We mark sports pitches and car parks by hand, with string and a push-along sprayer. We want a small self-driving ground vehicle that finds its position by satellite and paints the lines itself.

1. Volume: 200 machines a year.
2. Paint: 10 L of water-based paint (13 kg) per fill, changed without tools or pouring.
3. Lines: 50, 75 and 100 mm wide with sharp edges. The line's centre must come within 200 mm of a wall or fence, and no wheel may run on the wet line.
4. Pace: at least 0.8 m/s.
5. Energy: three hours on a charge at an average 150 W, from a nominal 24 V supply like our other machines.
6. Size: at most 850 mm long, 800 mm wide and 650 mm high, with everything fitted.
7. Mass: at most 35 kg without paint. Two people lift it into a van, with up to 200 N at the front.
8. Ground: short turf and pavement. It climbs and parks on 10 degrees with a full load, holds its line on a 3 degree cross slope, and has 25 mm clear beneath it.
9. Receiver: it carries our survey receiver, 135 mm across, 86 mm high and 0.8 kg, with a 5/8-11 thread and an M12 socket in its underside. The receiver needs open sky.
10. Knocks, without damage: a 150 N backward pull on the receiver; a hand leaning on the spraying unit with 200 N; a stone pushing back and up with 150 N, or a kerb pushing sideways with 125 N, on anything that runs near the ground.
11. Weather: outdoor work in rain. Spilt paint must not reach the electrics.
12. Safety: one button stops travel and paint, and the machine then stays where it is. Staff must still be able to push it away by hand. It must notice obstacles ahead across its full width.

The designer's answer:

**A line beside the machine**

The wall distance settles the layout. A nozzle on the centre line would need a half-width under 200 mm, and my body with its rim takes 222 mm. A single tail wheel would also follow the nozzle through the wet paint. So I hang the spray module on the left, with the nozzle 335 mm from the middle. The outermost point, the door knob, is then 141 mm beyond the nozzle. The tyre's outer face is at 190 mm and the inner edge of a 100 mm line at 285 mm, which leaves 95 mm between them.

For running gear I compare tracks with two driven wheels and a castor. My mass estimate is 29 kg dry, but a list by assemblies comes nearer 32.5 kg, so I size for about 45 kg with paint, or 441 N. Tracks with 400 mm on the ground resist a turn on the spot with about 0.7 × 441 × 0.4 / 4 = 31 N m. At a 330 mm track and 100 mm radius that is 9.4 N m a side, all spent on scrubbing turf. Two 200 × 50 mm wheels and a 100 mm swivel castor avoid most of it. The jug sits towards the tail, so the castor takes about two thirds of the paint's weight and the driven wheels lose only about 42 N of load as the jug empties.

**Two drives in a 254 mm tub**

Ten degrees takes 441 × sin 10° = 77 N. With a tenth of the weight for rolling on turf, the total is 121 N, or 6 N m a wheel. Each gearmotor gives 8 N m at 150 rpm. A toothed belt from 30 to 48 teeth makes that about 12 N m after losses, at 94 rpm: 0.98 m/s. The spring brakes hold 0.25 × 20 × 1.6 = 8 N m a wheel, against 3.8 N m needed to park.

Each motor is 180 mm long behind its flange. Two in line need 360 mm plus 39 mm at each end for the pulleys, which would widen the machine by 184 mm to about 882 mm, over the limit. I stagger them instead, one 89 mm behind the axle and one 89 mm ahead, and the belts bridge the offset. The motor brackets are 4 mm steel and slide in slots to tension the belts.

Each 15 mm stainless axle runs in two 6202 bearings, 24 mm between centres. The wheel's middle is only 8.5 mm outside the outer bearing. The belt pulls 12 / 0.0382 = 314 N, 24 mm inboard of the inner bearing, which therefore sees about 630 N, plus its share of the belt's pretension. These bearings are rated above 7 kN.

**Keeping the edge sharp**

At 80 mm above the ground, fans of 40, 50 and 65 degrees spread 58, 75 and 102 mm. I fit the 40 degree tip and change it for wider lines. Spray alone leaves soft edges, so two 100 mm stainless discs roll beside the fan, 50 to 100 mm apart. Discs fixed to the lift would send every bump into it. Mine trail on 68 mm arms under their own weight and can rise 24 mm or sink 21 mm from level ground.

For reversing and turning on the spot, a stepper raises the nozzle by 70 mm, which lifts the hanging discs 49 mm off the ground. Its 2 mm screw gives 0.15 × 2π / 0.002 × 0.3 = 141 N; I rate it at 100 N. The screw holds without a brake. The carriage slides on two 12 mm stainless rods in acetal bushes.

**Wet tail, dry front**

The jug drops into a tapered well, and its spigot enters a dry-break coupling that floats in a rubber diaphragm. A key in the well stops a reversed jug. The jug's floor falls 2 degrees to the outlet, so it drains. Paint runs through a strainer and a 4 bar diaphragm pump to the valve. A welded bulkhead separates this bay, with its pump, from the battery and the boards. Hollow sponge strips seal the cover: 3.3 m at 30 N/m takes about 100 N to close, shared by four screws.

Three hours need 450 Wh. A 20 Ah iron phosphate pack would cover them by only 11 Wh when new. One of 30 Ah would weigh about 2 kg more and be half as large again, with only 13 mm free above its strap. So I take 42 lithium-ion cells of 5 Ah, seven in series and six abreast. They fill one 70 mm layer of the same box, at 4 kg in all, but wear out in fewer charges. Of 25.2 × 30 = 756 Wh, a fifth goes to age, a tenth to a cool day and a tenth is kept back when driving stops: 756 × 0.8 × 0.9 × 0.9 = 490 Wh remain.

The stop button has two contacts: one drops the contactor that feeds wheels, pump, valve and lift, and the other cuts the driver's torque directly. The brakes then close. A spring-return button in the front wall, 38 mm below the handle, releases them from the battery's auxiliary port while it is held in, so the machine can be pushed. A latching one could let it roll off down a slope.

The module's cables leave through a sealed gland and pass between the two posts of its bracket. The valve's cable has a loop for the lift's travel, and its 8 mm hose slides through grommets. The cover's cables have enough length to raise it 150 mm and unplug them.

**Folded sheet, with bar where it bears**

At 200 a year I don't want moulds for a 680 mm cover. Laser-cut, folded and welded 5052 aluminium does cover and body: 1.5 mm for the skins, 2.5 mm for the body, 3 mm for the drive tub and 4 mm for the module frame. Folding asks for straight facets, so the cover has flat walls and 45 degree chamfers. Bearing housings, wheel hubs and mast are turned or milled from 6061. Clinch nuts go in where the sheet is too thin to tap.

The mast's weakest section is a 12.5 mm thread relief, 144 mm below the receiver's top. There 150 N makes 21.6 N m, or 113 MPa, against about 275 MPa yield. A channel under the roof spreads the foot's load to the chamfers.

A 200 N push at the module's outer edge, 263 mm from the side plate, makes 53 N m. The upper two of its four M6 bolts take about 210 N each.

About 120 N there already lifts the right wheel by my estimate. So a runner of 6 × 30 mm stainless steel hangs behind the door's hinge, 28 mm off the ground, and takes the other 80 N. When it touches down, the discs have risen 22 of their 24 mm. Its upper end lies across the module and is bolted to the 4 mm frame. A stone at 45 degrees pushes it back and up with 106 N each way, which makes 25 N m at the first bolt hole: 170 MPa, where 304 stainless yields at about 210 MPa. A kerb's 125 N makes 26 N m. Beside the openings for lift motor and valve only 53 mm of the frame's plate is left, which alone would see 186 MPa, close to its yield at about 190 MPa. The shroud's walls share this load: they are screwed to the frame's cheeks at two heights 136 mm apart, and even the whole 26 N m would put only about 100 N on each of the four screws.

The disc pins are tighter. A 125 N kerb push at the disc's edge makes 6.1 N m at the pin's shoulder. To keep that joint closed, the nut must preload it to 3.4 kN, which puts 205 MPa in a 4.6 mm neck. Tightening also twists the neck past the 240 MPa or so where 303 stainless yields, so the pins are aged 17-4PH, good for 700 MPa but dearer.

**Order of work**

The body is welded and coated as one. Axle units go in through the wheel arches; motors and belts go in through the deck hatch. Then come pump, filter, the electrics shelf and battery, castor, spray module, wheels, well and cover. The runner goes on after the module's door, since it hides the hinge's screws. In service, the wheels come out through the arches behind four screws a side, and the filter through a hatch with two thumb screws. The nozzle is reached through the module's door. The inner disc's thumb screw is reached only from below, which makes each change of width awkward.

**Against the brief**

1. Volume: met for the pieces that I make, which need no moulds; a supplier for a jug with this floor and a notch for the key is still to be found.
2. Paint: met; the 10 L jug lifts out by hand.
3. Lines: 50 to 100 mm settings, 141 mm to a wall and, on a straight run, 95 mm from tyre to paint are met. A sharp right turn on the spot would swing the castor through the wet line, so the controller must drive clear of the line before it allows one; that rule isn't in the model yet and must be written before release. Edge sharpness is to be tested.
4. Pace: met, 0.98 m/s.
5. Energy: met with a new 25.2 V battery, which gives 756 × 0.9 = 680 Wh for the 450 Wh needed. For an aged one on a cool day it isn't shown: 490 Wh is only 9% over and rests on my assumed losses, which must be worked out again from the cell maker's data; to be tested.
6. Size: met, 753 × 698 × 572 mm, over handle, rim, knob and receiver.
7. Mass: 29 to 32.5 kg by estimate, with 0.5 kg for the runner; to be weighed, at the front handle too. The front handle at 200 N is to be tested.
8. Ground: torque and brakes are met for 10 degrees, since even 35 kg plus paint needs only 6.4 N m a wheel to climb and 4.1 N m to park; tyre grip to be tested. With the module downhill I estimate that it holds its line to about 5 degrees, also to be tested. Clearance is 32 mm under the disc hubs while painting, 36 mm under the castor's fork and 28 mm under the runner, to be measured with a full jug.
9. Receiver: met; its underside is 486 mm up, above everything else, and it screws on to a 5/8-11 stud and takes an M12 lead.
10. Knocks: all to be tested, the disc pins first. A hand on the module still tips the machine, until the runner meets the ground 28 mm lower; the runner is to be tried with the stone and the kerb too.
11. Weather: to be tested with water and paint, the pump's motor first, since it stands in the wet bay. It is bought sealed to IP65, and its heat is to be checked.
12. Safety: stop, hold and release are provided. The release needs some charge in the battery: the tenth left when driving stops, 76 Wh in a new battery, feeds its 2 A port for an hour and a half, but an empty machine must be charged or carried. That misses the need to push it by hand and stays open: the brakes must get a hand lever, or the release a small reserve battery of its own. Its button is held in while the machine is pushed by the front handle; whether one hand manages both is to be tested. Two ultrasonic sensors look ahead of the body and one ahead of the module; their coverage is to be tested.

**Before release**

A supplier for the jug must be found, the controller's rule in point 3 written, the battery's losses in point 5 worked out again, the brake release in point 12 made to work with an empty battery, and the tests in points 3, 5, 7, 8 and 10 to 12 passed.

design.py (build123d, millimetres) builds the pieces and their assembly, and ends with product, the parts list, where each made piece names the folder of its shop programs. Its other words: bodies: what moves as one, the first standing still; joins: how the copies of a body hold; joints: a tree, each at 0 in the pose drawn; holds_by: the pair that keeps a setting, or hand, or load; stops: copies that meet at the end of a range; couples: gears, screws, belts and cables; rolls: how it runs on the floor; cables: drawn only; order: each copy with the way it comes from, and how far; show: about six seconds of the product at work; along: threaded on before the wire is fixed; carries: the load of its use; yearly: how many are made in a year; spec: the ratings, loads, sizes and flows of such a product; drives: what moves each axis; tools: tool points with their payload; unit: two parts of one bought reducer or screw. Part 1 of 4:

FILE: design.py
"""GNSS line-marking robot: two driven wheels, a tail castor, a 10 L jug and a spray module on its left side.

+y is forward, y = 0 is the cover's tail wall. The sheets of body and cover are drawn on that datum, those of the
spray module on the lift's centre line, and all other pieces on their own axis or seat.
"""

import math

from build123d import *


# Sheet
SKIN_T, BODY_T, FRAME_T, PLATE_T = 1.5, 2.5, 3, 4
SEAM, RELIEF = 0.4, 0.5  # root gap of a corner; two bends stop this short of it. Both are welded shut, and drawn without the bead
CLEAR = {3: 3.4, 4: 4.5, 5: 5.5, 6: 6.6}  # clearance holes
CLINCH = {3: (4.2, 6.3, 1.5), 4: (5.4, 7.9, 2), 5: (6.4, 8.7, 2), 6: (8.7, 11, 4)}  # hole, body, height
GROMMET_HOLE, GROMMET_BORE = 16, 12
GLAND_D, TRIPLE_GLAND_D, BUNDLE_R = 12, 20, 3.2  # M12 and M20; three cables lie this far from the middle of the larger
SPONGE, SPONGE_WALL, SPONGE_GAP = 8, 1.5, 5.5  # the hollow sealing strip, and its height when squeezed by 31%
WASHER_T = 1.6  # ISO 7089 M6
SLIP = 0.4  # a side, where one folded or coated piece slides over another
THUMB_D, THUMB_H, THUMB_L = 20, 4, 12  # DIN 653 M5
LEAD_IN, CHAMFER = 0.5, 1
PITCH = {3: 0.5, 4: 0.7, 5: 0.8, 6: 1, 16: 1.5}

# Cover
COVER_L, COVER_HALF, COVER_TAIL, COVER_KINK = 680, 206, 159, 224
SHOULDER_Z, COVER_CHAMFER = 330, 29
TOP_Z = SHOULDER_Z + COVER_CHAMFER
OPENING_HALF, OPENING_Y0, OPENING_Y1 = 117, 50, 373
COVER_SCREW_Z, TAIL_LUG_X = 255, 138
FRONT_LUG_X = 178
LUG_W, LUG_D, LUG_H, LUG_PITCH, LUG_SET, LUG_LEAD = 28, 18, 20, 16, 10, 2
LUG_PLAY, LUG_HOLE, LUG_WASHER_T = 0.2, 6.5, 1.6  # the lugs shift 1.25 each way on their screws, and are set to the coated cover
BRIDGE_L, BRIDGE_W, BRIDGE_H = 346, 56, 26  # from chamfer to chamfer
DISPLAY_Y, DISPLAY_W, DISPLAY_H = 441, 78, 5
DISPLAY_BODY, DISPLAY_PITCH = 54, 64
BUTTON_X, BUTTON_Y, PANEL_D = 138, 514, 22  # standard 22 mm panel devices
ANTENNA_Y, ANTENNA_D, ANTENNA_H, ANTENNA_STUD = 594, 64, 14, 16

# Mast and receiver
MAST_Y = 510
FOOT_L, FOOT_W, FOOT_T, FOOT_PITCH = 68, 38, 7, (48, 20)
POST_W, POST_H, POST_THREAD, POST_BORE = 25, 68, 16, 14.5  # M16 x 1.5
POLE_D, POLE_H, POLE_FOOT = 20, 52, 18
STUD_D, STUD_PITCH, STUD_L = 15.875, 25.4 / 11, 19  # 5/8-11 UNC survey stud
TRAY_W, TRAY_AFT, TRAY_FORE, TRAY_T = 50, 40, 60, 6
RECEIVER_D, RECEIVER_BASE_H, BUMPER_H, RADOME_H = 135, 47, 17, 20
PORT_X, PORT_Y, PORT_Z, PLUG_L = 33, 47, 0, 26  # from the mast to the M12 sockets of receiver and cover
PORT_LOOP, PORT_BEND = 50, 14  # the spare length of the lead between them
GASKET_T, GASKET_GAP, SEAL_WASHER_T = 1, 0.8, 1  # under the foot, squeezed by 20%
MAST_Z = TOP_Z + GASKET_GAP
POLE_Z = MAST_Z + POST_H
TRAY_Z = POLE_Z + POLE_H
RECEIVER_Z = TRAY_Z + TRAY_T

# Body
BODY_Y0, BODY_KINK, BODY_Y1, BODY_HALF, BODY_TAIL = 4, 230, 686, 205, 154
DECK_Z, RIM_OUT, RIM_H = 242, 17, 16
SKIRT_Z, TAIL_Z = 48, 151
WALL_Z = DECK_Z - BODY_T
GRIP_W, GRIP_H, GRIP_Z = 130, 28, 185
TAIL_HOLE_D, TAIL_HOLE_X, TAIL_HOLE_Z = 6, 117, 211
POCKET_W, POCKET_D, POCKET_Z0, POCKET_Z1 = 146, 34, 164, 224
HATCH_HALF, HATCH_Y0, HATCH_Y1 = 126, 386, 673  # shelf, motors and belts come out here
CORNER_RETURN = 25
ARCH_R, ARCH_LAP, ARCH_HOLES = 103, 15, ((42, 111), (-100, 85))  # the wheels come out here; screws below and beside the axle
VENT_Y, VENT_Z, VENT_W, VENT_H = 279, 132, 50, 124
SCREEN_T, SCREEN_LAP, SCREEN_HOLE, SCREEN_PITCH, SCREEN_COUNT = 1, 12, 2.5, 6, (8, 12)
ISOLATOR_X, CHARGE_X, FRONT_PANEL_Z = 32, -12, 208
EYE_X, EYE_Z = 100, 140  # two ultrasonic sensors, with the brake release between them
BOW_PITCH, BOW_Z, BOW_OUT, BOW_SECTION = 160, 178, 54, (14, 24)  # the front handle leaves 146 x 40 for the hand, and stays out of the sensors' beams

# Castor
CASTOR_Y, CASTOR_D, CASTOR_W, CASTOR_TRAIL, CASTOR_TURN = 90, 100, 32, 36, -140
CASTOR_PITCH, CASTOR_TOP_T = (60, 80), 3  # standard 80 x 60 top plate
CASTOR_H, BEAM_HALF, BEAM_Y0, BEAM_Y1 = 130, 50, 32, 222

# Jug and its well
WELL_Z0, WELL_Z1 = 164, TOP_Z - SKIN_T - SPONGE_GAP
WELL_W, WELL_L = 2 * (OPENING_HALF + SKIN_T), OPENING_Y1 - OPENING_Y0 + 2 * SKIN_T
WELL_LIP, WELL_PLAY, WELL_SEAL_SET = 12, 1.5, 2
WELL_TAPER = 2.5  # a side: at the floor the walls leave the jug 1.5 across and 2 along
WELL_KEY = (60, 24, 40)  # wide, deep, high: a jug that is the wrong way round stands on it
WELL_COLLAR_W, WELL_COLLAR_END, WELL_SCREW_PITCH = 310, 11, (290, 230)
SPACER_D, SPACER_L = 7.1, BODY_T + SPONGE_GAP  # clinch standoffs M5, which set the squeeze under the well's collar
JUG_WALL, JUG_SUMP, JUG_FALL = 2, 15, 2  # the floor falls 2 degrees from all sides to the outlet, at this height
JUG_Y, JUG_Z = (OPENING_Y0 + OPENING_Y1) / 2, WELL_Z0 + SKIN_T
CAP_Y, CAP_D, CAP_H, CAP_Z, NECK_D = 307, 100, 17, 363, 88
OUTLET_Y, OUTLET_Z = 255, 132
MOUNT_HOLE, MOUNT_UP, MOUNT_H = 48, 2, 6  # the coupling floats in a rubber diaphragm, so that the walls hold the jug and its spigot doesn't

# Drive tub
TUB_HALF, TUB_Y0, TUB_Y1 = 130, BODY_KINK + BODY_T, BODY_Y1 - BODY_T
TUB_IN, FLOOR_Z = TUB_HALF - FRAME_T, SKIRT_Z + FRAME_T
BULKHEAD_Y, LEDGE_Z, LEDGE_W, LEDGE_SCREW = 376, 160, 30, (108, 22)

# Wheel drive; U is the distance from the robot's middle plane
AXLE_Y, AXLE_Z, TRACK, TYRE_D, TYRE_W = 530, 100, 330, 200, 50
AXLE_D, COLLAR_D, KEY_W, KEY_DEPTH, HUB_KEY_L, PULLEY_KEY_L = 15, 20, 5, 3, 14, 18  # DIN 6885 keys
BEARING_D, BEARING_W, BEARING_GAP = 35, 11, 13  # 6202
AXLE_SEAT, AXLE_SLIP, HOUSING_SEAT = AXLE_D + 0.01, AXLE_D - 0.02, BEARING_D - 0.01  # k6 in the bearings, g6 in hub and pulley, M7 in the housing
SEAL_D, SEAL_W = 30, 5  # 20 x 30 x 5
CLIP_GROOVE, CLIP_W = 37, 1.6  # DIN 472 35 x 1.5
HOUSING_PILOT, HOUSING_FLANGE, HOUSING_NOSE, HOUSING_PCD = 44, 76, 46, 60
PILOT_L, HOUSING_FLANGE_T, HOUSING_L = 8, 10, 48
BEARING_U = TUB_IN
COLLAR_U = BEARING_U + 2 * BEARING_W + BEARING_GAP
HUB_U, HUB_L = COLLAR_U + 10, 18
RIM_D, RIM_IN, RIM_FLANGE, BEAD_W, RIM_FLANGE_T, RIM_PCD, HUB_BOSS = 100, 82, 118, 40, 4, 91, 34
BEAD_SQUEEZE, TYRE_BORE = 1, 97.5  # the tyre is stretched over the rim, and squeezed at each side
BEAD_U = TRACK / 2 - BEAD_W / 2
WASHER_D, LOCK_T, END_TAP, END_DRILL = 24, 1.8, 15, 19
BELT_PITCH, BELT_L, BELT_W, BELT_T, MOTOR_TEETH, AXLE_TEETH = 5, 375, 20, 1.7, 30, 48  # HTD 5M
PULLEY_U, PULLEY_W = 96, 25
MOTOR_R, AXLE_R = (teeth * BELT_PITCH / (2 * math.pi) - 0.57 for teeth in (MOTOR_TEETH, AXLE_TEETH))
BELT_SPAN, PULLEY_STEP = BELT_L - (MOTOR_TEETH + AXLE_TEETH) * BELT_PITCH / 2, AXLE_R - MOTOR_R
MOTOR_OFFSET, MOTOR_U = (BELT_SPAN + math.sqrt(BELT_SPAN ** 2 - 8 * PULLEY_STEP ** 2)) / 4, 88  # the belt's centre distance
GEARBOX_D, GEARBOX_PILOT, GEARBOX_PCD, GEARBOX_SHAFT = 60, 40, 52, 14  # size 60 planetary flange
MOTOR_SOCKETS, MOTOR_SOCKET_OUT, MOTOR_SOCKET_UP = (130, 150), 38, 16
BRACKET_HALF, BRACKET_FOOT, BRACKET_HOLES, BRACKET_PITCH, BELT_TAKE_UP = 36, 54, (20, 40), 44, 8

# Electrics and paint bay
SHELF_HALF, SHELF_Y0, SHELF_Y1, SHELF_LIP = 123, 388, 670, 18
SHELF_Z = LEDGE_Z + BODY_T
BATTERY_Y, BATTERY_SIZE = 455, (190, 130, 150)
STRAP_FOOT, STRAP_W, STRAP_LIP, STRAP_PITCH = 20, 80, 14, (216, 50)
PAD_SIZE, PAD_GAP, PAD_X = (20, 110, 6), 4, 78  # sponge, squeezed by 33%
DUCT_Y, DUCT_SIZE = 534, (84, 22)  # the plugs of all that lies under the shelf pass through it
SHELF_NOTCH, SHELF_NOTCH_Y = 26, 648  # the shelf lifts out past isolator and charge socket
DRIVER_X, DRIVER_Y, DRIVER_SIZE, DRIVER_PITCH = 163, 570, (60, 150, 32), (36, 164)  # on the deck, which cools it
RESISTOR_Y, RESISTOR_SIZE, RESISTOR_PITCH = 432, (20, 50, 16), 62
COMPUTER_X, COMPUTER_Y, COMPUTER_SIZE, COMPUTER_PITCH = -80, 595, (66, 92, 30), (40, 104)
BOARD_X, BOARD_Y, BOARD_SIZE, BOARD_T, BOARD_PITCH, STANDOFF_L = 13, 598, (104, 100), 1.6, (94, 90), 10
BOARD_Z, BOARD_R, BOARD_HOLE = LEDGE_Z + STANDOFF_L, 3, 3.2
BOARD_PLUGS = {"supply": (34, -44.5), "pump": (12, -42), "coil": (43, -14), "stop": (43, 10), "valve": (-10, -42),
               "lift": (-31, -42), "sensor": (-43, -16), "computer": (-43, 12), "left eye": (-43, 29), "right eye": (-33, 24), "enable": (43, 27)}
CONTACTOR_X, CONTACTOR_Y, CONTACTOR_PITCH, FUSE_Y, FUSE_PITCH = 94, 560, 56, 623, 46
PUMP_X, PUMP_Y, PUMP_PITCH, PUMP_AXIS, PUMP_PORTS, PUMP_PORT_X = 35, 278, (60, 68), 37, 14, -72
FILTER_Y, FILTER_Z, FILTER_OUT, FILTER_L, FILTER_PITCH = 304, 153, 36, 60, 48  # outside the tub's right wall
FILTER_X, FILTER_DUCT_PITCH = TUB_HALF + FILTER_OUT, 112
SERVICE_Z, SERVICE_SIZE, SERVICE_LAP = 131, (104, 118), 12  # the filter's hatch
DRAIN_D, DRAIN_X, DRAIN_Y = 10, 70, 345  # too small for a finger
PUMP_LEAD_X, PUMP_LEAD_Z, DECK_GLAND_X = 100, 139, -172

# Spray module, about the lift's centre line
MODULE_X, MODULE_Y = -335, 365
SHROUD_X0, SHROUD_X1, SHROUD_HALF, SHROUD_Z0, SHROUD_Z1 = -133, 104, 59, 78, 238
SHROUD_IN, FRAME_Z = SHROUD_HALF - SKIN_T, SHROUD_Z1 - SKIN_T
BRACKET_D, BRACKET_W, BRACKET_Y, BRACKET_Z0, BRACKET_H, BRACKET_SCREW_Y = 20, 30, 45, 72, 144, 48
FRAME_X = -BODY_HALF - BRACKET_D - MODULE_X
MODULE_BOLT_Y, MODULE_BOLT_Z = 38, (100, 190)
DUCT_SIDE, HOSE_Z, LEAD_Z = -14, 170, 198
COWL_X, COWL_D, COWL_Z1, COWL_ENDS = (-79, -19, 46, 86), 51, 233, (-97, SHROUD_X1)
COWL_SCREW_X, COWL_SCREW_Z = (-89, 92), (87, 223)
LIFT_CAP_HALF, LIFT_CAP_WALL, LIFT_CAP_CHAMFER, LIFT_CAP_FLANGE, LIFT_CAP_PITCH = (46, 42), 59, 14, 14, (108, 66)
HOOD_X, HOOD_W, HOOD_D, HOOD_Z0, HOOD_Z1, HOOD_FLANGE = -66, 90, 71, 115, 183, 16
SENSOR_Z, SENSOR_LEAD_X = 149, -95
HINGE_R, HINGE_Z0, HINGE_L, HINGE_SCREW_X, HINGE_SCREW_Z = 2.5, 84, 140, -106, (94, 134, 174, 214)
HINGE_X, HINGE_Y = SHROUD_X0 + HINGE_R, HINGE_R - SHROUD_IN
DOOR_SWING, DOOR_SLOT_Y, DOOR_SLOT_W, DOOR_SLOT_Z = 100, 40, 16, 163
DOOR_RETURN, DOOR_STUD_Y, DOOR_STUD_Z = 8, -36, (104, 154, 204)
KNOB_Y, KNOB_Z = 46, 224
RUNNER_X, RUNNER_Y, RUNNER_Z, RUNNER_W, RUNNER_T = -113, -SHROUD_HALF - 2.5, 28, 30, 6  # clears the heads of the hinge's screws
RUNNER_FORE, RUNNER_TOE, RUNNER_PITCH = 50, 26, 80
LIFT_TRAVEL, LIFT_Y, LEAD = 70, 18, 2
ROD_D, ROD_X, BUSH_L, BUSH_D, BUSH_SEAT = 12, 87, 40, 24, 18
ROD_L, ROD_Z = BUSH_L + LIFT_TRAVEL, FRAME_Z - PLATE_T
CARRIAGE_HALF, CARRIAGE_W, CARRIAGE_T, NOSE_W, CARRIAGE_Z = ROD_X + 14, 30, 8, 50, ROD_Z - BUSH_L / 2
STEPPER_W, STEPPER_PILOT, STEPPER_PITCH, NUT_PCD, NUT_D = 42, 22, 31, 16, 10.2  # NEMA 17
STEPPER_LEAD = (32, 8)
NOZZLE_Y, NOZZLE_Z, NOZZLE_HOLE, VALVE_PORT, VALVE_PITCH = -20, 150, 23, (40, 9.5), (35, 14)
LINE_W, LINE_MAX = 50, 100  # from 80 above the ground, tips of 40, 50 and 65 degrees fill lines of 50, 75 and 100
DISC_D, DISC_T, DISC_PCD, DISC_BORE = 100, 2, 26, 14
DISC_HUB_D, DISC_HUB_T, DISC_HUB_L, DISC_PIN_D, DISC_PLAY = 36, 6, 11, 10, 0.25
PIVOT_Y, PIVOT_Z, PIVOT_D, PIVOT_HALF = 42, 144.5, 12, 72  # the shaft of the trailing arms
ARM_L, ARM_W, ARM_T, ARM_DROOP = 68, 26, 10, 42  # from their droop they swing up until they lie level
ARM_X, ARM_SLIDE = LINE_W / 2 + DISC_HUB_L + DISC_PLAY, (LINE_MAX - LINE_W) / 2
ARM_AT_WORK = ARM_DROOP - math.degrees(math.asin((PIVOT_Z - LIFT_TRAVEL - DISC_D / 2) / ARM_L))  # on level ground: the discs can still rise 24 and sink 21
HANGER_W, HANGER_D, HANGER_END, HANGER_PITCH, PIVOT_SEAT = 40, 20, 12, 24, 14
SWING_PIN, SWING_WINDOW = (4, 26), 12  # a pin through the shaft meets the rim of this hole at both ends of the swing

UP, DOWN, LEFT, RIGHT, FORE, AFT = (0, 0, 1), (0, 0, -1), (-1, 0, 0), (1, 0, 0), (0, 1, 0), (0, -1, 0)
BOTH = (-1, 1)
ON = (Align.CENTER, Align.CENTER, Align.MIN)
UNDER = (Align.CENTER, Align.CENTER, Align.MAX)


# Places of screws and fittings: z points out of the face that they bear on

def at(x, y, z, way=UP):
    return Location(Plane((x, y, z), x_dir=FORE if way[0] else RIGHT, z_dir=way))


def four(x, y, z, pitch, way=UP):
    return [at(x + i * pitch[0] / 2, y + j * pitch[1] / 2, z, way) for i in BOTH for j in BOTH]


def circle_of(count, pcd, z, way=UP, start=45):
    turns = [math.radians(start + k * 360 / count) for k in range(count)]
    return [at(pcd / 2 * math.cos(a), pcd / 2 * math.sin(a), z, way) for a in turns]


def behind(places, grip):
    """The places on the far side of what is gripped, for nuts."""
    return [place * Location((0, 0, -grip), (180, 0, 0)) for place in places]


def within(frames, places):
    return [frame * place for frame in frames for place in places]


SIDES = [Pos(0, AXLE_Y, AXLE_Z) * Rot(0, 0, turn) * Rot(0, 90, 0) for turn in (180, 0)]  # left, right: z outward, x down
MOTORS = within(SIDES, [Pos(0, MOTOR_OFFSET, MOTOR_U)])
MODULE = Pos(MODULE_X, MODULE_Y, 0)
CASTOR = Pos(0, CASTOR_Y, CASTOR_H)
CASTOR_FORK = CASTOR * Rot(0, 0, CASTOR_TURN)
CASTOR_AXLE = CASTOR_FORK * at(0, -CASTOR_TRAIL, CASTOR_D / 2 - CASTOR_H, RIGHT)
PIVOT = MODULE * Pos(0, PIVOT_Y, PIVOT_Z)
TRAIL = PIVOT * Rot(ARM_DROOP, 0, 0)  # the arms lie along -y
ARMS = [TRAIL * Pos(s * (ARM_X + ARM_T / 2), 0, 0) for s in BOTH]
DISCS = [TRAIL * at(s * LINE_W / 2, -ARM_L, 0, (s, 0, 0)) for s in BOTH]
RODS = [at(s * ROD_X, LIFT_Y, ROD_Z) for s in BOTH]
LUG_Y = SKIN_T + LUG_PLAY
LUGS = [Pos(s * TAIL_LUG_X, LUG_Y, DECK_Z) for s in BOTH] + [Pos(s * FRONT_LUG_X, COVER_L - LUG_Y, DECK_Z) * Rot(0, 0, 180) for s in BOTH]
LUG_HOLES = [at(s * LUG_PITCH / 2, LUG_SET, LUG_H) for s in BOTH]
COVER_SCREWS = within(LUGS, [at(0, -LUG_Y, COVER_SCREW_Z - DECK_Z, AFT)])
MAST_SCREWS = four(0, MAST_Y, TOP_Z, FOOT_PITCH)
DISPLAY_STUDS = four(0, DISPLAY_Y, TOP_Z, (DISPLAY_PITCH, DISPLAY_PITCH))
BUTTONS = [at(s * BUTTON_X, BUTTON_Y, TOP_Z) for s in BOTH]
FRONT_PANEL = [at(x, BODY_Y1, FRONT_PANEL_Z, FORE) for x in (ISOLATOR_X, CHARGE_X)]
EYES = [at(s * EYE_X, BODY_Y1, EYE_Z, FORE) for s in BOTH]
RELEASE = at(0, BODY_Y1, EYE_Z, FORE)
BOW_SCREWS = [at(s * BOW_PITCH / 2, BODY_Y1 - BODY_T, BOW_Z, AFT) for s in BOTH]
COVER_PORT = at(PORT_X, MAST_Y + PORT_Y, TOP_Z)
SERVICE = at(BODY_HALF, FILTER_Y, SERVICE_Z, RIGHT)
SERVICE_SCREWS = [at(0, s * (SERVICE_SIZE[1] / 2 + SERVICE_LAP), 0) for s in BOTH]
WELL_SCREWS = four(0, JUG_Y, DECK_Z, WELL_SCREW_PITCH)
ARCH_SCREWS = [at(down, s * aside, 0) for down, aside in ARCH_HOLES for s in BOTH]
CASTOR_SCREWS = four(0, CASTOR_Y, CASTOR_H, CASTOR_PITCH, DOWN)
SCREEN_HOLES = four(0, 0, SCREEN_T, (VENT_W + SCREEN_LAP, VENT_H - SCREEN_LAP))
SCREEN = at(BODY_T - BODY_HALF, VENT_Y, VENT_Z, RIGHT)
SCREEN_STUDS = [SCREEN * place * Pos(0, 0, -SCREEN_T - BODY_T) for place in SCREEN_HOLES]
HOUSING_SCREWS = within(SIDES, circle_of(4, HOUSING_PCD, TUB_IN, DOWN))
BRACKET_FEET = [at(AXLE_Z - FLOOR_Z, s * BRACKET_PITCH / 2, -u, RIGHT) for s in BOTH for u in BRACKET_HOLES]
LEDGES = [Pos(0, BULKHEAD_Y + FRAME_T, LEDGE_Z), Pos(0, TUB_Y1, LEDGE_Z) * Rot(0, 0, 180)]
LEDGE_HOLES = [at(s * LEDGE_SCREW[0], LEDGE_SCREW[1], 0) for s in BOTH]
SHELF_SCREWS = within(LEDGES, LEDGE_HOLES)
STRAP_SCREWS = four(0, BATTERY_Y, SHELF_Z, STRAP_PITCH)
COMPUTER_SCREWS = four(COMPUTER_X, COMPUTER_Y, SHELF_Z, COMPUTER_PITCH)
CONTACTOR_SCREWS = [at(CONTACTOR_X, CONTACTOR_Y + s * CONTACTOR_PITCH / 2, SHELF_Z) for s in BOTH]
FUSE_SCREWS = [at(CONTACTOR_X, FUSE_Y + s * FUSE_PITCH / 2, SHELF_Z) for s in BOTH]
STANDOFFS = four(BOARD_X, BOARD_Y, LEDGE_Z, BOARD_PITCH)
DRIVER_SCREWS = four(DRIVER_X, DRIVER_Y, DECK_Z, DRIVER_PITCH) + [at(DRIVER_X, RESISTOR_Y + s * RESISTOR_PITCH / 2, DECK_Z) for s in BOTH]
PUMP_SCREWS = four(PUMP_X, PUMP_Y, FLOOR_Z, PUMP_PITCH)
FILTER = Pos(FILTER_X, FILTER_Y, FILTER_Z) * Rot(0, 0, 90)
FILTER_HOLES = [at(s * FILTER_PITCH / 2, FILTER_OUT, 13, AFT) for s in BOTH]
FILTER_SCREWS = within([FILTER], FILTER_HOLES)
SHELF_DUCT = at(0, DUCT_Y, SHELF_Z)
TUB_DRAIN = at(0, AXLE_Y, SKIRT_Z, DOWN)
DECK_GLAND = at(DECK_GLAND_X, MODULE_Y + DUCT_SIDE, WALL_Z, DOWN)
SIDE_DUCTS = [at(-BODY_HALF, MODULE_Y + DUCT_SIDE, z, LEFT) for z in (HOSE_Z, LEAD_Z)]
TUB_DUCTS = [at(-TUB_HALF, PUMP_Y - PUMP_PORTS, FLOOR_Z + PUMP_AXIS, LEFT),
             *(at(TUB_HALF, FILTER_Y + s * FILTER_DUCT_PITCH / 2, FILTER_Z, RIGHT) for s in BOTH)]
PUMP_GLAND = at(PUMP_LEAD_X, BULKHEAD_Y, PUMP_LEAD_Z, AFT)
FRAME_DUCTS = [*(at(FRAME_X, DUCT_SIDE, z, RIGHT) for z in (HOSE_Z, LEAD_Z)), at(*STEPPER_LEAD, ROD_Z, DOWN)]
SENSOR_DUCT = at(SENSOR_LEAD_X, SHROUD_HALF, SENSOR_Z, FORE)
MODULE_BOLTS = [at(FRAME_X - PLATE_T, s * MODULE_BOLT_Y, z, LEFT) for s in BOTH for z in MODULE_BOLT_Z]
MODULE_NUTS = behind(within([MODULE], MODULE_BOLTS), PLATE_T + BRACKET_D + BODY_T)
BRACKET = Pos(-BODY_HALF - BRACKET_D / 2, MODULE_Y, BRACKET_Z0)
BRACKET_SCREWS = [at(0, y, FRAME_T) for y in (-BRACKET_SCREW_Y, 0, BRACKET_SCREW_Y)]
COWL_OUTER, COWL_INNER = ([at(x, -SHROUD_HALF, z, AFT) for z in COWL_SCREW_Z] for x in COWL_SCREW_X)
SHROUD_SCREWS = [at(COWL_SCREW_X[1], SHROUD_HALF, z, FORE) for z in COWL_SCREW_Z]
HOOD_SCREWS = [at(HOOD_X + s * (HOOD_W + HOOD_FLANGE + 2) / 2, SHROUD_HALF, z, FORE) for s in BOTH for z in (HOOD_Z0 + 12, HOOD_Z1 - 16)]
LIFT_CAP_SCREWS = four(0, 0, SHROUD_Z1, LIFT_CAP_PITCH)
RUNNER_SCREWS = [at(RUNNER_X, s * RUNNER_PITCH / 2, SHROUD_Z1) for s in BOTH]
HINGE_SCREWS = [at(HINGE_SCREW_X, -SHROUD_HALF, z, AFT) for z in HINGE_SCREW_Z]
DOOR_STUDS = [at(SHROUD_X0, DOOR_STUD_Y, z, RIGHT) for z in DOOR_STUD_Z]
KNOB_STUD = at(SHROUD_X0 + SKIN_T, KNOB_Y, KNOB_Z, LEFT)
DOOR_STOP = at(SHROUD_X0 + DOOR_RETURN + CLINCH[3][0] / 2, SHROUD_HALF, SHROUD_Z0 + 12, AFT)
STEPPER_SCREWS = four(0, LIFT_Y, ROD_Z, (STEPPER_PITCH, STEPPER_PITCH), DOWN)
NUT_SCREWS = [at(s * NUT_PCD / 2, LIFT_Y, 0) for s in BOTH]
HANGER_SCREWS = [at(s * HANGER_PITCH / 2, PIVOT_Y, 0) for s in BOTH]
VALVE_HOLES = [at(s * VALVE_PITCH[0] / 2, s * VALVE_PITCH[1] / 2, 0, DOWN) for s in BOTH]
VALVE_SCREWS = within([Pos(0, NOZZLE_Y, -CARRIAGE_T)], VALVE_HOLES)
CARRIAGE = MODULE * Pos(0, 0, CARRIAGE_Z)


# Features

def sides(corners):
    return list(zip(corners, [*corners[1:], corners[0]]))


def normal(corners):
    return sum((a.cross(b) for a, b in sides(corners)), Vector()).normalized()


def inset(corners, depths):
    """A flat outline with each side moved inward by its depth."""
    n = normal(corners)
    ways = [(b - a).normalized() for a, b in sides(corners)]
    moved = []
    for k, corner in enumerate(corners):
        before, after = ways[k - 1], ways[k]
        moved.append(corner + (after * depths[k - 1] - before * depths[k]) / before.cross(after).dot(n))
    return moved


def bend_radius(t):
    return t if t < FRAME_T else 4


def folded(t, inward, *faces):
    """Folded sheet. Each face is given by its corners on one side of the metal, drawn out sharp. The first is the base,
    with its metal toward inward. Each other one hangs on an earlier one by its first two corners; faces that only
    meet there get a seam to weld."""
    faces = [[Vector(corner) for corner in face] for face in faces]
    if normal(faces[0]).dot(Vector(inward)) < 0:
        faces[0].reverse()

    def shared(j, p, q):
        for i, (a, b) in enumerate(sides(faces[j])):
            way = (b - a).normalized()
            spots = sorted((v - a).dot(way) for v in (p, q))
            if all((v - a).cross(way).length < 1e-6 for v in (p, q)) and min(spots[1], (b - a).length) - max(spots[0], 0) > 1:
                return i

    def fold(j, i, k):
        a, b = sides(faces[j])[i]
        return math.atan2(normal(faces[k]).cross(normal(faces[j])).dot((b - a).normalized()), normal(faces[k]).dot(normal(faces[j])))

    r, bends = bend_radius(t), []
    depths = [[0] * len(face) for face in faces]
    for k, face in enumerate(faces[1:], 1):
        j, i = next((j, i) for j in range(k) if (i := shared(j, *face[:2])) is not None)
        a, b = sides(faces[j])[i]
        if (face[1] - face[0]).dot(b - a) > 0:
            face[:] = [face[1], face[0], *face[:1:-1]]
        angle = fold(j, i, k)
        depths[j][i] = depths[k][0] = (r + t * (angle > 0)) * math.tan(abs(angle) / 2)
        bends.append((j, i, k, angle))
        for m, (p, q) in enumerate(sides(face)[1:], 1):
            for j in range(k):
                if (i := shared(j, p, q)) is not None:
                    depths[j][i] = depths[k][m] = t * math.tan(max(fold(j, i, k), 0) / 2) + SEAM / 2
    flats = [inset(face, depth) for face, depth in zip(faces, depths)]
    for flat in flats:
        extrude(Face(Wire.make_polygon(flat)), t, dir=normal(flat))
    bent = {(j, i) for j, i, _, _ in bends} | {(k, 0) for _, _, k, _ in bends}
    for j, i, k, angle in bends:
        (a, b), n = sides(flats[j])[i], normal(flats[j])
        way, count = (b - a).normalized(), len(flats[j])
        start = max(RELIEF * ((j, (i - 1) % count) in bent), (flats[k][1] - a).dot(way))
        end = min((b - a).length - RELIEF * ((j, (i + 1) % count) in bent), (flats[k][0] - a).dot(way))
        p, q = a + way * start, a + way * end
        axis = Axis(p + n * (r + t), -way) if angle > 0 else Axis(p - n * r, way)
        revolve(Face(Wire.make_polygon([p, q, q + n * t, p + n * t])), axis, abs(math.degrees(angle)))


def level(x0, x1, y0, y1, z):
    return [Vector(x0, y0, z), Vector(x1, y0, z), Vector(x1, y1, z), Vector(x0, y1, z)]


def flange(a, b, way, length):
    a, b, out = Vector(a), Vector(b), Vector(way) * length
    return [a, b, b + out, a + out]


def lifted(corners, z):
    return [Vector(corner.X, corner.Y, z) for corner in corners]


def plan(tail, half, y0, kink, y1, z):
    """The outline of cover and body from above: tail, right taper, right side, front, left side, left taper."""
    return [Vector(x, y, z) for x, y in ((-tail, y0), (tail, y0), (half, kink), (half, y1), (-half, y1), (-half, kink))]


def hipped(shoulder, chamfer):
    """The top and chamfers of a roof over the shoulder line."""
    top = lifted(inset(shoulder, [chamfer] * len(shoulder)), shoulder[0].Z + chamfer)
    return [top, *([a, b, d, c] for (a, b), (c, d) in zip(sides(top), sides(shoulder)))]


def holes(d, places, depth=6):
    with Locations(*places):
        Hole(d / 2, depth)


def window(place, w, h, r, depth=6):
    with BuildSketch(Plane(place)) as outline:
        RectangleRounded(w, h, r)
    extrude(outline.sketch, depth, both=True, mode=Mode.SUBTRACT)


def block(w, h, r, z0, z1, x=0, y=0, mode=Mode.ADD):
    with BuildSketch(Plane.XY.offset(z0)) as outline:
        with Locations((x, y)):
            RectangleRounded(w, h, r)
    extrude(outline.sketch, z1 - z0, mode=mode)


def sponge_ring(middle):
    """Hollow sealing strip along a closed line, drawn at its free height."""
    for wall, mode in ((0, Mode.ADD), (SPONGE_WALL, Mode.SUBTRACT)):
        wires = [Wire.make_polygon(lifted(inset(middle, [s * (SPONGE / 2 - wall)] * len(middle)), wall)) for s in BOTH]
        extrude(Face(wires[0], wires[1:]), SPONGE - 2 * wall, dir=UP, mode=mode)


def turned(*profile, mode=Mode.ADD):
    """A body of revolution about z, from (diameter, z) corners."""
    with BuildSketch(Plane.XZ) as section:
        Polygon(*[(d / 2, z) for d, z in profile], align=None)
    revolve(section.sketch, Axis.Z, mode=mode)


def boss(d, h, *places):
    with Locations(*places):
        Cylinder(d / 2, h, align=ON)


def socket(d, h, *places):
    """A round socket with a key rib, for a plug."""
    boss(d, h, *places)
    with Locations(*[place * Pos(d / 2, 0, 0) for place in places]):
        Box(1.6, 1.6, h, align=ON)


def keyway(bore, z0, z1):
    with Locations((0, 0, z0)):
        Box(hub_key_top(bore), KEY_W, z1 - z0, align=(Align.MIN, Align.CENTER, Align.MIN), mode=Mode.SUBTRACT)


def hub_key_top(bore):
    return bore / 2 + 2.3


def blind(d, depth, drill_depth, place):
    """A tapped blind hole with its drill's point."""
    drill = d - PITCH[d]
    point = drill / 2 / math.tan(math.radians(59))
    with Locations(place):
        Cylinder(d / 2, depth, align=UNDER, mode=Mode.SUBTRACT)
        Cylinder(drill / 2, drill_depth, align=UNDER, mode=Mode.SUBTRACT)
    with Locations(place * Location((0, 0, -drill_depth), (180, 0, 0))):
        Cone(drill / 2, 0, point, align=ON, mode=Mode.SUBTRACT)


# Cover

COVER_PLAN = plan(COVER_TAIL, COVER_HALF, 0, COVER_KINK, COVER_L, SHOULDER_Z)


MITRE = SKIN_T * math.tan(math.radians(22.5))  # roof and walls meet on their inner edges; the seam is welded and ground flush


def make_cover():
    with BuildPart() as cover:
        short = MITRE * math.sqrt(0.5)
        folded(SKIN_T, DOWN, *hipped(lifted(inset(COVER_PLAN, [short] * 6), SHOULDER_Z + short), COVER_CHAMFER - short))
        window(at(0, JUG_Y, TOP_Z), 2 * OPENING_HALF, OPENING_Y1 - OPENING_Y0, 2)
        window(at(0, DISPLAY_Y, TOP_Z), DISPLAY_BODY + 1, DISPLAY_BODY + 1, 2)
        holes(CLEAR[3], DISPLAY_STUDS)
        holes(PANEL_D + 0.3, BUTTONS)
        holes(ANTENNA_STUD + 0.3, [at(0, ANTENNA_Y, TOP_Z)])
        holes(GLAND_D + 0.3, [COVER_PORT])
        holes(CLEAR[5], MAST_SCREWS)
    return cover.part


def cover_wall(first):
    """Three walls from one strip, from that corner of the plan on. Its ends stop at the inner corners."""
    corners, inner = ([(outline * 2)[first + k] for k in range(4)] for outline in (COVER_PLAN, inset(COVER_PLAN, [SKIN_T] * 6)))
    for end, neighbour in ((0, 1), (3, 2)):
        way = (corners[neighbour] - corners[end]).normalized()
        corners[end] = corners[end] + way * (inner[end] - corners[end]).dot(way)
    edges = list(zip(lifted(corners, DECK_Z + SPONGE_GAP), lifted(corners, SHOULDER_Z - MITRE)))
    folded(SKIN_T, inner[1] - corners[1], *([*edges[a], *edges[b][::-1]] for a, b in ((1, 2), (2, 3), (1, 0))))
    holes(CLEAR[4], COVER_SCREWS)


def make_left_cover_wall():  # left side, left taper and tail
    with BuildPart() as wall:
        cover_wall(4)
    return wall.part


def make_right_cover_wall():  # right taper, right side and front
    with BuildPart() as wall:
        cover_wall(1)
    return wall.part


def make_mast_bridge():
    web = level(-BRIDGE_L / 2, BRIDGE_L / 2, -BRIDGE_W / 2, BRIDGE_W / 2, 0)
    with BuildPart() as bridge:
        folded(BODY_T, DOWN, web, *(flange(a, b, DOWN, BRIDGE_H) for a, b in sides(web)[::2]))
        holes(CLINCH[5][0], four(0, 0, 0, FOOT_PITCH))
        holes(PANEL_D + 1, [Pos(0, -MAST_Y, -TOP_Z) * place for place in BUTTONS])
    return bridge.part


def make_rim_seal():
    with BuildPart() as seal:
        sponge_ring(lifted(inset(COVER_PLAN, [SKIN_T / 2] * 6), 0))
    return seal.part


LUG_REBATE, LUG_SCREW = (SPONGE / 2, SPONGE + 0.5), at(0, 0, COVER_SCREW_Z - DECK_Z, AFT)


def make_cover_lug():
    with BuildPart() as lug:
        Box(LUG_W, LUG_D, LUG_H, align=(Align.CENTER, Align.MIN, Align.MIN))
        chamfer(lug.edges().filter_by(Axis.X).group_by(Axis.Z)[-1].sort_by(Axis.Y)[0], LUG_LEAD)
        Box(LUG_W, *LUG_REBATE, align=(Align.CENTER, Align.MIN, Align.MIN), mode=Mode.SUBTRACT)
        holes(LUG_HOLE, LUG_HOLES, LUG_H)
        holes(4, [LUG_SCREW], LUG_D)
    return lug.part


# Mast

FOOT_R, POST_R, POST_TAP_L = 10, 2, POLE_FOOT + 4


def make_mast_base():
    with BuildPart() as base:
        block(FOOT_L, FOOT_W, FOOT_R, 0, FOOT_T)
        block(POST_W, POST_W, POST_R, FOOT_T, POST_H)
        holes(CLEAR[5], four(0, 0, FOOT_T, FOOT_PITCH), FOOT_T)
        holes(POST_BORE, [at(0, 0, POST_H)], POST_H)
        holes(POST_THREAD, [at(0, 0, POST_H)], POST_TAP_L)
    return base.part


def make_mast_gasket():
    with BuildPart() as gasket:
        block(FOOT_L, FOOT_W, FOOT_R, 0, GASKET_T)
        holes(CLEAR[5], four(0, 0, 0, FOOT_PITCH))
    return gasket.part


POLE_RELIEF_D, POLE_RELIEF_W, POLE_TOP = 12.5, 5, POLE_H + STUD_L
POLE_FOOT_END = [(POST_THREAD - 2 * CHAMFER, -POLE_FOOT), (POST_THREAD, CHAMFER - POLE_FOOT)]
POLE_STUD_END = [(STUD_D - 3 * CHAMFER, POLE_TOP), (STUD_D, POLE_TOP - 1.5 * CHAMFER)]


def make_mast_pole():
    with BuildPart() as pole:
        turned((0, -POLE_FOOT), *POLE_FOOT_END, (POST_THREAD, -POLE_RELIEF_W), (POLE_RELIEF_D, -POLE_RELIEF_W), (POLE_RELIEF_D, 0), (POLE_D, 0),
               (POLE_D, POLE_H), (POLE_RELIEF_D, POLE_H), (POLE_RELIEF_D, POLE_H + POLE_RELIEF_W), (STUD_D, POLE_H + POLE_RELIEF_W),
               *POLE_STUD_END[::-1], (0, POLE_TOP))
    return pole.part


def make_receiver_tray():
    with BuildPart() as tray:
        block(TRAY_W, TRAY_AFT + TRAY_FORE, 4, 0, TRAY_T, y=(TRAY_FORE - TRAY_AFT) / 2)
        holes(STUD_D + 0.325, [at(0, 0, TRAY_T)], TRAY_T)
    return tray.part


def make_receiver_base():
    with BuildPart() as base:
        for z, w, r in ((5, 76, 22), (8, 87, 27), (14, 94, 31), (30, 108, 44), (RECEIVER_BASE_H, 124, 61)):
            with BuildSketch(Plane.XY.offset(z)):
                RectangleRounded(w, w, r)
        loft()
        boss(40, 6, at(0, 0, 0))
        boss(GLAND_D, RECEIVER_BASE_H - PORT_Z - 4, at(PORT_X, PORT_Y, PORT_Z))  # socket for power and data
        holes(STUD_D, [at(0, 0, 0, DOWN)], STUD_L - TRAY_T + 3)
    return base.part


def make_receiver_bumper():
    with BuildPart() as bumper:
        Cylinder(RECEIVER_D / 2, BUMPER_H, align=ON)
        fillet(bumper.edges().filter_by(GeomType.CIRCLE), 3)
        holes(RECEIVER_D - 16, [at(0, 0, BUMPER_H)], BUMPER_H)
    return bumper.part


def make_receiver_radome():
    r, port = RECEIVER_D / 2 - 3.5, 11
    with BuildPart() as radome:
        with BuildSketch(Plane.XZ):
            with BuildLine():
                Polyline((r, 0), (r - 4.5, 0), (r - 4.5, -BUMPER_H), (0, -BUMPER_H), (0, RADOME_H), (port, RADOME_H))
                ThreePointArc((port, RADOME_H), (40, 12), (r, 0))
            make_face()
        revolve(axis=Axis.Z)
    return radome.part


def make_receiver_plug():
    with BuildPart() as plug:
        turned((0, 0), (22, 0), (22, 1), (19, 2), (0, 2))
    return plug.part


COVER_PORT_H, PLUG_GRIP = 11, 7


def make_cover_socket():
    with BuildPart() as panel:
        hexagon(16, 0, 3)
        boss(GLAND_D, COVER_PORT_H + 12, at(0, 0, -12))
    return panel.part


def make_lead_plug():  # its knurled ring screws on to the socket
    with BuildPart() as plug:
        turned((0, 0), (GLAND_D, 0), (GLAND_D, -PLUG_GRIP), (14.5, -PLUG_GRIP), (14.5, 4), (12, 4), (11, 18), (7, PLUG_L), (0, PLUG_L))
    return plug.part


# Body

BODY_PLAN = plan(BODY_TAIL, BODY_HALF, BODY_Y0, BODY_KINK, BODY_Y1, TAIL_Z)


def make_deck():
    rim = lifted(inset(BODY_PLAN, [-RIM_OUT] * 6), DECK_Z)
    with BuildPart() as deck:
        folded(BODY_T, DOWN, rim, *(flange(a, b, DOWN, RIM_H) for a, b in sides(rim)))
        window(at(0, (HATCH_Y0 + HATCH_Y1) / 2, DECK_Z), 2 * HATCH_HALF, HATCH_Y1 - HATCH_Y0, 2)
        window(at(0, JUG_Y, DECK_Z), WELL_W + 2 * WELL_PLAY, WELL_L + 2 * WELL_PLAY, 2)
        holes(SPACER_D, WELL_SCREWS)
        holes(CLINCH[4][0], [place * Pos(0, 0, -LUG_H) for place in within(LUGS, LUG_HOLES)] + DRIVER_SCREWS)
        holes(TRIPLE_GLAND_D + 0.3, [DECK_GLAND])
    return deck.part


def make_tail_pan():
    tail_left, tail_right, kink_right, _, _, kink_left = BODY_PLAN
    height, step = WALL_Z - TAIL_Z, BODY_HALF - BODY_T
    short = lambda kink, tail: kink + (tail - kink).normalized() * 0.6  # stops at the side plate
    with BuildPart() as pan:
        folded(BODY_T, UP, [tail_left, tail_right, kink_right, kink_left],
               flange((-step, BODY_KINK, TAIL_Z), (step, BODY_KINK, TAIL_Z), DOWN, TAIL_Z - SKIRT_Z),
               flange(tail_left, tail_right, UP, height),
               flange(tail_right, short(kink_right, tail_right), UP, height),
               flange(short(kink_left, tail_left), tail_left, UP, height))
        window(at(0, BODY_Y0, GRIP_Z, AFT), GRIP_W, GRIP_H, 2)
        holes(TAIL_HOLE_D, [at(s * TAIL_HOLE_X, BODY_Y0, TAIL_HOLE_Z, AFT) for s in BOTH])
        holes(8, [at(s * TAIL_LUG_X, BODY_KINK - 30, TAIL_Z) for s in BOTH])  # drains
    return pan.part


def side_plate(side):
    x = side * BODY_HALF
    corner = (x, BODY_Y1, SKIRT_Z), (x, BODY_Y1, WALL_Z)
    folded(BODY_T, (-side, 0, 0), flange(*corner, AFT, BODY_Y1 - BODY_KINK), flange(*corner, (-side, 0, 0), CORNER_RETURN))
    face = SIDES[side > 0] * Pos(0, 0, BODY_HALF)
    with BuildSketch(Plane(face)) as arch:
        with Locations((AXLE_Z / 2, 0)):
            SlotCenterToCenter(AXLE_Z, 2 * ARCH_R)
    extrude(arch.sketch, -BODY_T, mode=Mode.SUBTRACT)
    holes(CLEAR[4], within([face], ARCH_SCREWS))


def make_left_plate():
    with BuildPart() as plate:
        side_plate(-1)
        window(SCREEN, VENT_W, VENT_H, 8)
        holes(3, SCREEN_STUDS)
        holes(CLINCH[6][0], MODULE_NUTS)
        holes(GROMMET_HOLE, SIDE_DUCTS)
    return plate.part


def make_right_plate():
    with BuildPart() as plate:
        side_plate(1)
        window(SERVICE, *SERVICE_SIZE, 10)
        holes(CLINCH[5][0], within([SERVICE], SERVICE_SCREWS))
    return plate.part


def make_filter_hatch():
    with BuildPart() as hatch:
        block(SERVICE_SIZE[0] + 2 * SERVICE_LAP, SERVICE_SIZE[1] + 2 * SERVICE_LAP + THUMB_D, 6, 0, SKIN_T)
        holes(CLEAR[5], SERVICE_SCREWS)
    return hatch.part


def make_wheel_cover():
    top, bottom = ARCH_R + ARCH_LAP, AXLE_Z - SKIRT_Z
    with BuildPart() as cover:
        block(top + bottom, 2 * top, 4, 0, SKIN_T, x=(bottom - top) / 2)
        holes(CLINCH[4][0], ARCH_SCREWS)
    return cover.part


def make_bay_wall():  # ties the side plate to the bulkhead, and so carries the spray module
    with BuildPart() as wall:
        Box(BODY_HALF - BODY_T - TUB_HALF, BODY_T, WALL_Z - SKIRT_Z, align=Align.MIN)
    return wall.part


def make_front_wall():
    half = BODY_HALF - CORNER_RETURN
    with BuildPart() as wall:
        folded(BODY_T, AFT, flange((-half, BODY_Y1, SKIRT_Z), (half, BODY_Y1, SKIRT_Z), UP, WALL_Z - SKIRT_Z))
        holes(PANEL_D + 0.3, [*FRONT_PANEL, *EYES, RELEASE])
        holes(CLEAR[6], BOW_SCREWS)
    return wall.part


BOW_FEET = [at(s * BOW_PITCH / 2, 0, 0, AFT) for s in BOTH]


def make_front_handle():
    half, out = BOW_PITCH / 2, BOW_OUT - BOW_SECTION[0] / 2
    with BuildPart() as handle:
        with BuildLine() as bow:
            FilletPolyline((-half, 0), (-half, out), (half, out), (half, 0), radius=20)
        with BuildSketch(Plane(at(-half, 0, 0, FORE))):
            SlotOverall(*BOW_SECTION[::-1], rotation=90)
        sweep(path=bow.line)
        holes(6, BOW_FEET, 14)
    return handle.part


def make_grip_pocket():
    y = BODY_Y0 + BODY_T + POCKET_D
    back = flange((-POCKET_W / 2, y, POCKET_Z0), (POCKET_W / 2, y, POCKET_Z0), UP, POCKET_Z1 - POCKET_Z0)
    with BuildPart() as pocket:
        folded(SKIN_T, AFT, back, *(flange(a, b, AFT, POCKET_D) for a, b in sides(back)))
        holes(5, [at(0, y - POCKET_D / 2, POCKET_Z0)])  # drain
    return pocket.part


def make_castor_beam():
    web = level(-BEAM_HALF, BEAM_HALF, BEAM_Y0 - CASTOR_Y, BEAM_Y1 - CASTOR_Y, 0)
    with BuildPart() as beam:
        folded(FRAME_T, UP, web, *(flange(a, b, UP, TAIL_Z - CASTOR_H) for a, b in sides(web)[1::2]))
        holes(CLINCH[6][0], four(0, 0, 0, CASTOR_PITCH))
    return beam.part


def screen_pattern():
    """Two grids, the second shifted by half a pitch."""
    across, up = SCREEN_COUNT
    rise = SCREEN_PITCH * math.sqrt(3)
    return [((i - across / 2 + 0.25 + odd / 2) * SCREEN_PITCH, (j - up / 2 + 0.25 + odd / 2) * rise) for j in range(up) for odd in (0,
                                                                                                                                    1) for i in range(across)]


def make_vent_screen():
    with BuildPart() as screen:
        with BuildSketch():
            RectangleRounded(VENT_W + 2 * SCREEN_LAP, VENT_H + SCREEN_LAP, 4)
            with Locations(*screen_pattern()):
                Circle(SCREEN_HOLE / 2, mode=Mode.SUBTRACT)
        extrude(amount=SCREEN_T)
        holes(CLEAR[3], SCREEN_HOLES)
    return screen.part


# Castor

def make_castor_top():
    with BuildPart() as top:
        block(CASTOR_PITCH[0] + 22, CASTOR_PITCH[1] + 22, 10, -CASTOR_TOP_T, 0)
        turned((0, -CASTOR_TOP_T), (70, -CASTOR_TOP_T), (70, -10), (20, -10), (20, -17.1), (44, -17.1), (44, -21), (0, -21))
        holes(CLEAR[6], four(0, 0, 0, CASTOR_PITCH))
    return top.part


def make_castor_fork():
    axle_z, inside = CASTOR_D / 2 - CASTOR_H, CASTOR_W / 2 + 5
    with BuildPart() as fork:
        turned((20.1, -10), (70, -10), (70, -17), (20.1, -17))
        for s in BOTH:
            with BuildSketch(Plane.YZ.offset(s * (inside + 3))):
                Polygon((-24, -17), (24, -17), (20, -36), (12 - CASTOR_TRAIL, axle_z - 6), (-12 - CASTOR_TRAIL, axle_z + 2), (-40, -50), align=None)
                with Locations((-CASTOR_TRAIL, axle_z)):
                    Circle(14)
            extrude(amount=1.5, both=True)
        with Locations(at(0, -CASTOR_TRAIL, axle_z, RIGHT)):
            Cylinder(6, 2 * inside + 20)
        for s in BOTH:
            boss(18, 3, at(s * (inside - 1), -CASTOR_TRAIL, axle_z, (s, 0, 0)))
    return fork.part


def make_castor_wheel():
    half = CASTOR_W / 2
    with BuildPart() as wheel:
        Cylinder(CASTOR_D / 2, CASTOR_W)
        fillet(wheel.edges().filter_by(GeomType.CIRCLE), 9)
        for s in BOTH:
            turned((34, s * half), (38, s * 7), (68, s * 7), (72, s * half), mode=Mode.SUBTRACT)
        Cylinder(15, CASTOR_W + 7.8)
        Hole(6.03)
    return wheel.part


# Jug and well

def round_opening(out, z):
    return level(-OPENING_HALF - out, OPENING_HALF + out, OPENING_Y0 - out, OPENING_Y1 + out, z)


def well_wall(z):
    """How far the well's outside stands beyond the cover's opening at that height."""
    return SKIN_T - WELL_TAPER * (WELL_Z1 - SKIN_T - z) / (WELL_Z1 - SKIN_T - WELL_Z0)

def make_well():
    floor, top, lip = round_opening(well_wall(WELL_Z0), WELL_Z0), round_opening(SKIN_T, WELL_Z1 - SKIN_T), round_opening(WELL_LIP, WELL_Z1 - SKIN_T)
    with BuildPart() as well:
        folded(SKIN_T, UP, floor, *([a, b, d, c] for inner, outer in ((floor, top), (top, lip)) for (a, b), (c, d) in zip(sides(inner), sides(outer))))
        holes(MOUNT_HOLE, [at(0, OUTLET_Y, WELL_Z0)])
        holes(DRAIN_D, [at(-DRAIN_X, DRAIN_Y, WELL_Z0)])
    return well.part


def make_well_key():
    w, d, h = WELL_KEY
    top = level(-w / 2, w / 2, OPENING_Y1 - d, OPENING_Y1 + well_wall(JUG_Z + h - SKIN_T) - SKIN_T, JUG_Z + h)
    with BuildPart() as key:
        folded(SKIN_T, DOWN, top, flange(*top[:2], DOWN, h))
    return key.part


def make_well_collar():  # slides up the well from its narrow end
    out = well_wall(DECK_Z + SPONGE_GAP + BODY_T) + SEAM / 2
    with BuildPart() as collar:
        block(WELL_COLLAR_W, WELL_L + 2 * WELL_COLLAR_END, 4, 0, BODY_T)
        Box(2 * (OPENING_HALF + out), OPENING_Y1 - OPENING_Y0 + 2 * out, BODY_T, align=ON, mode=Mode.SUBTRACT)
        holes(CLEAR[5], four(0, 0, 0, WELL_SCREW_PITCH))
    return collar.part


def make_well_seal():  # between deck and collar, and between lip and cover; drawn free, halfway into each
    with BuildPart() as seal:
        sponge_ring(round_opening(SKIN_T + WELL_SEAL_SET + SPONGE / 2, 0))
    return seal.part


# Sections of the jug from its tail: y, half width, height of the shoulder, height of the crown
JUG_ROWS = [(-157, 90, 154, 164), (-153, 102, 165, 180), (-145, 110, 173, 195), (-132, 113, 177, 204), (-112, 113, 177, 207), (-96, 113, 174, 205),
            (-84, 113, 160, 186), (-72, 113, 148, 164), (-58, 113, 146, 160), (-32, 113, 146, 160), (-18, 113, 149, 164), (-6, 113, 164, 188),
            (6, 113, 177, 206), (20, 113, 180, 207), (36, 113, 180, 197), (52, 113, 180, 188), (72, 113, 180, 186), (100, 113, 180, 186),
            (130, 113, 180, 186), (145, 110, 178, 184), (153, 102, 172, 178), (157, 90, 162, 168)]
HANDLE_Y, HANDLE_L, HANDLE_Z, SPIGOT_D, JUG_EDGE = -45, 110, 195, 12, 16
CREASE_Y, CREASE_R, JUG_FLAT = 65, 160, 179  # an arched crease parts the handle's hump from the flat round the neck
JUG_BASE = (170, 280)  # the hollow inside the rim that it stands on
NECK_TOP = CAP_Z + CAP_H - 3


def jug_section(y, half, shoulder, crown, floor=0):
    edge, rise = half - JUG_EDGE, crown - shoulder
    with BuildSketch(Plane.XZ.offset(-y)) as section:
        with BuildLine():
            FilletPolyline((half, shoulder - JUG_EDGE), (half, floor), (-half, floor), (-half, shoulder - JUG_EDGE), radius=JUG_EDGE)
            for s in BOTH:
                Bezier((s * half, shoulder - JUG_EDGE), (s * half, shoulder - 6), (s * (half - 6), shoulder - 1), (s * edge, shoulder))
            Bezier((edge, shoulder), (edge * 0.6, shoulder + 4), (0, shoulder + rise * 8 / 3 - 5), (-edge * 0.6, shoulder + 4), (-edge, shoulder))
        make_face()
    return section.sketch


def jug_hollows(grow):
    """What the mould keeps out of the jug: the flat round the neck, and the notch for the well's key."""
    reach, z = JUG_ROWS[-1][0] + 10, JUG_FLAT - grow
    with BuildPart(mode=Mode.PRIVATE) as hollows:
        with Locations((0, 0, z)):
            Box(2 * reach, reach, 40, align=(Align.CENTER, Align.MIN, Align.MIN))
        with Locations((0, CREASE_Y - CREASE_R, z)):
            Cone(CREASE_R - grow, CREASE_R - grow - 20, 40, align=ON, mode=Mode.SUBTRACT)
        with Locations((0, OPENING_Y1 - JUG_Y, 0)):
            Box(*(size + 2 * (4 + grow) for size in (WELL_KEY[0], 2 * WELL_KEY[1], 2 * WELL_KEY[2])))
    return hollows.part


def under_jug_floor(z, size):
    """All that lies under a shallow funnel whose lowest point is at the outlet."""
    reach = 250
    rise = reach * math.tan(math.radians(JUG_FALL))
    with BuildPart(mode=Mode.PRIVATE) as under:
        block(*size, 12, -1, z + rise / 1.01)
        with Locations(at(0, OUTLET_Y - JUG_Y, z + rise, DOWN)):
            Cone(reach, SPIGOT_D / 2, rise, align=ON, mode=Mode.SUBTRACT)
    return under.part


def jug_room():
    rows = [(y - math.copysign(JUG_WALL, y) * (abs(y) > 140), half - JUG_WALL, shoulder - 1.5 * JUG_WALL, crown - 1.5 * JUG_WALL, JUG_WALL)
            for y, half, shoulder, crown in JUG_ROWS]
    with BuildPart(mode=Mode.PRIVATE) as room:
        loft([jug_section(*row) for row in rows])
        add([jug_hollows(JUG_WALL), under_jug_floor(JUG_SUMP, (WELL_W, WELL_L))], mode=Mode.SUBTRACT)
    return room.part


def make_jug():
    neck, outlet = at(0, CAP_Y - JUG_Y, JUG_FLAT - 1), at(0, OUTLET_Y - JUG_Y, 0)
    with BuildPart() as jug:
        loft([jug_section(*row) for row in JUG_ROWS])
        add([jug_hollows(0), under_jug_floor(JUG_SUMP - JUG_WALL, JUG_BASE)], mode=Mode.SUBTRACT)
        with BuildSketch(Plane.XZ.offset(-HANDLE_Y)):
            with Locations((0, HANDLE_Z)):
                RectangleRounded(26, 19, 9)
        extrude(amount=HANDLE_L / 2, both=True)
        with Locations(*[at(0, HANDLE_Y + (k - 1.5) * 19, HANDLE_Z, FORE) for k in range(4)]):  # finger ridges
            Torus(7.5, 6.5)
        boss(NECK_D, NECK_TOP - JUG_Z - JUG_FLAT + 1, neck)
        add(jug_room(), mode=Mode.SUBTRACT)
        holes(NECK_D - 10, [neck], 40)
        boss(SPIGOT_D, JUG_SUMP - 3, outlet * Pos(0, 0, 2))  # the spigot
        with Locations(outlet * Pos(0, 0, 1)):
            Cone(SPIGOT_D / 2 - 1, SPIGOT_D / 2, 1, align=ON)
        holes(7, [outlet], 20)
    return jug.part


def make_jug_cap():
    with BuildPart() as cap:
        Cylinder(CAP_D / 2, CAP_H, align=ON)
        fillet(cap.edges().filter_by(GeomType.CIRCLE).sort_by(Axis.Z)[-1], 3)
        with PolarLocations(CAP_D / 2 + 19, 12):  # grip flutes
            Cylinder(20, CAP_H, align=ON, mode=Mode.SUBTRACT)
        holes(NECK_D, [at(0, 0, 0)], CAP_H - 3)
        holes(12, [at(0, 0, CAP_H)])
    return cap.part


def make_jug_vent():
    with BuildPart() as vent:
        turned((3, -8), (11.5, -8), (13, -3), (12, -3), (12, 0), (24, 0), (24, 3), (17, 4), (15, 8), (3, 8))
        with Locations((0, -12, 0)):
            Box(9, 12, 3, align=ON)
    return vent.part


# Fittings in the cover

def make_display():
    with BuildPart() as display:
        block(DISPLAY_W, DISPLAY_W, 6, 0, DISPLAY_H)
        chamfer(display.faces().sort_by(Axis.Z)[-1].edges(), 1)
        block(DISPLAY_W - 6, DISPLAY_W - 6, 4, DISPLAY_H - 1, DISPLAY_H, mode=Mode.SUBTRACT)
        block(DISPLAY_BODY, DISPLAY_BODY, 3, -8, 0)
        boss(3, 8, *four(0, 0, 0, (DISPLAY_PITCH, DISPLAY_PITCH), DOWN))
        socket(10, 4, at(-DISPLAY_BODY / 3, 0, -8, DOWN))
    return display.part


def make_display_glass():
    with BuildPart() as glass:
        block(DISPLAY_W - 6.2, DISPLAY_W - 6.2, 4, 0, 1)
    return glass.part
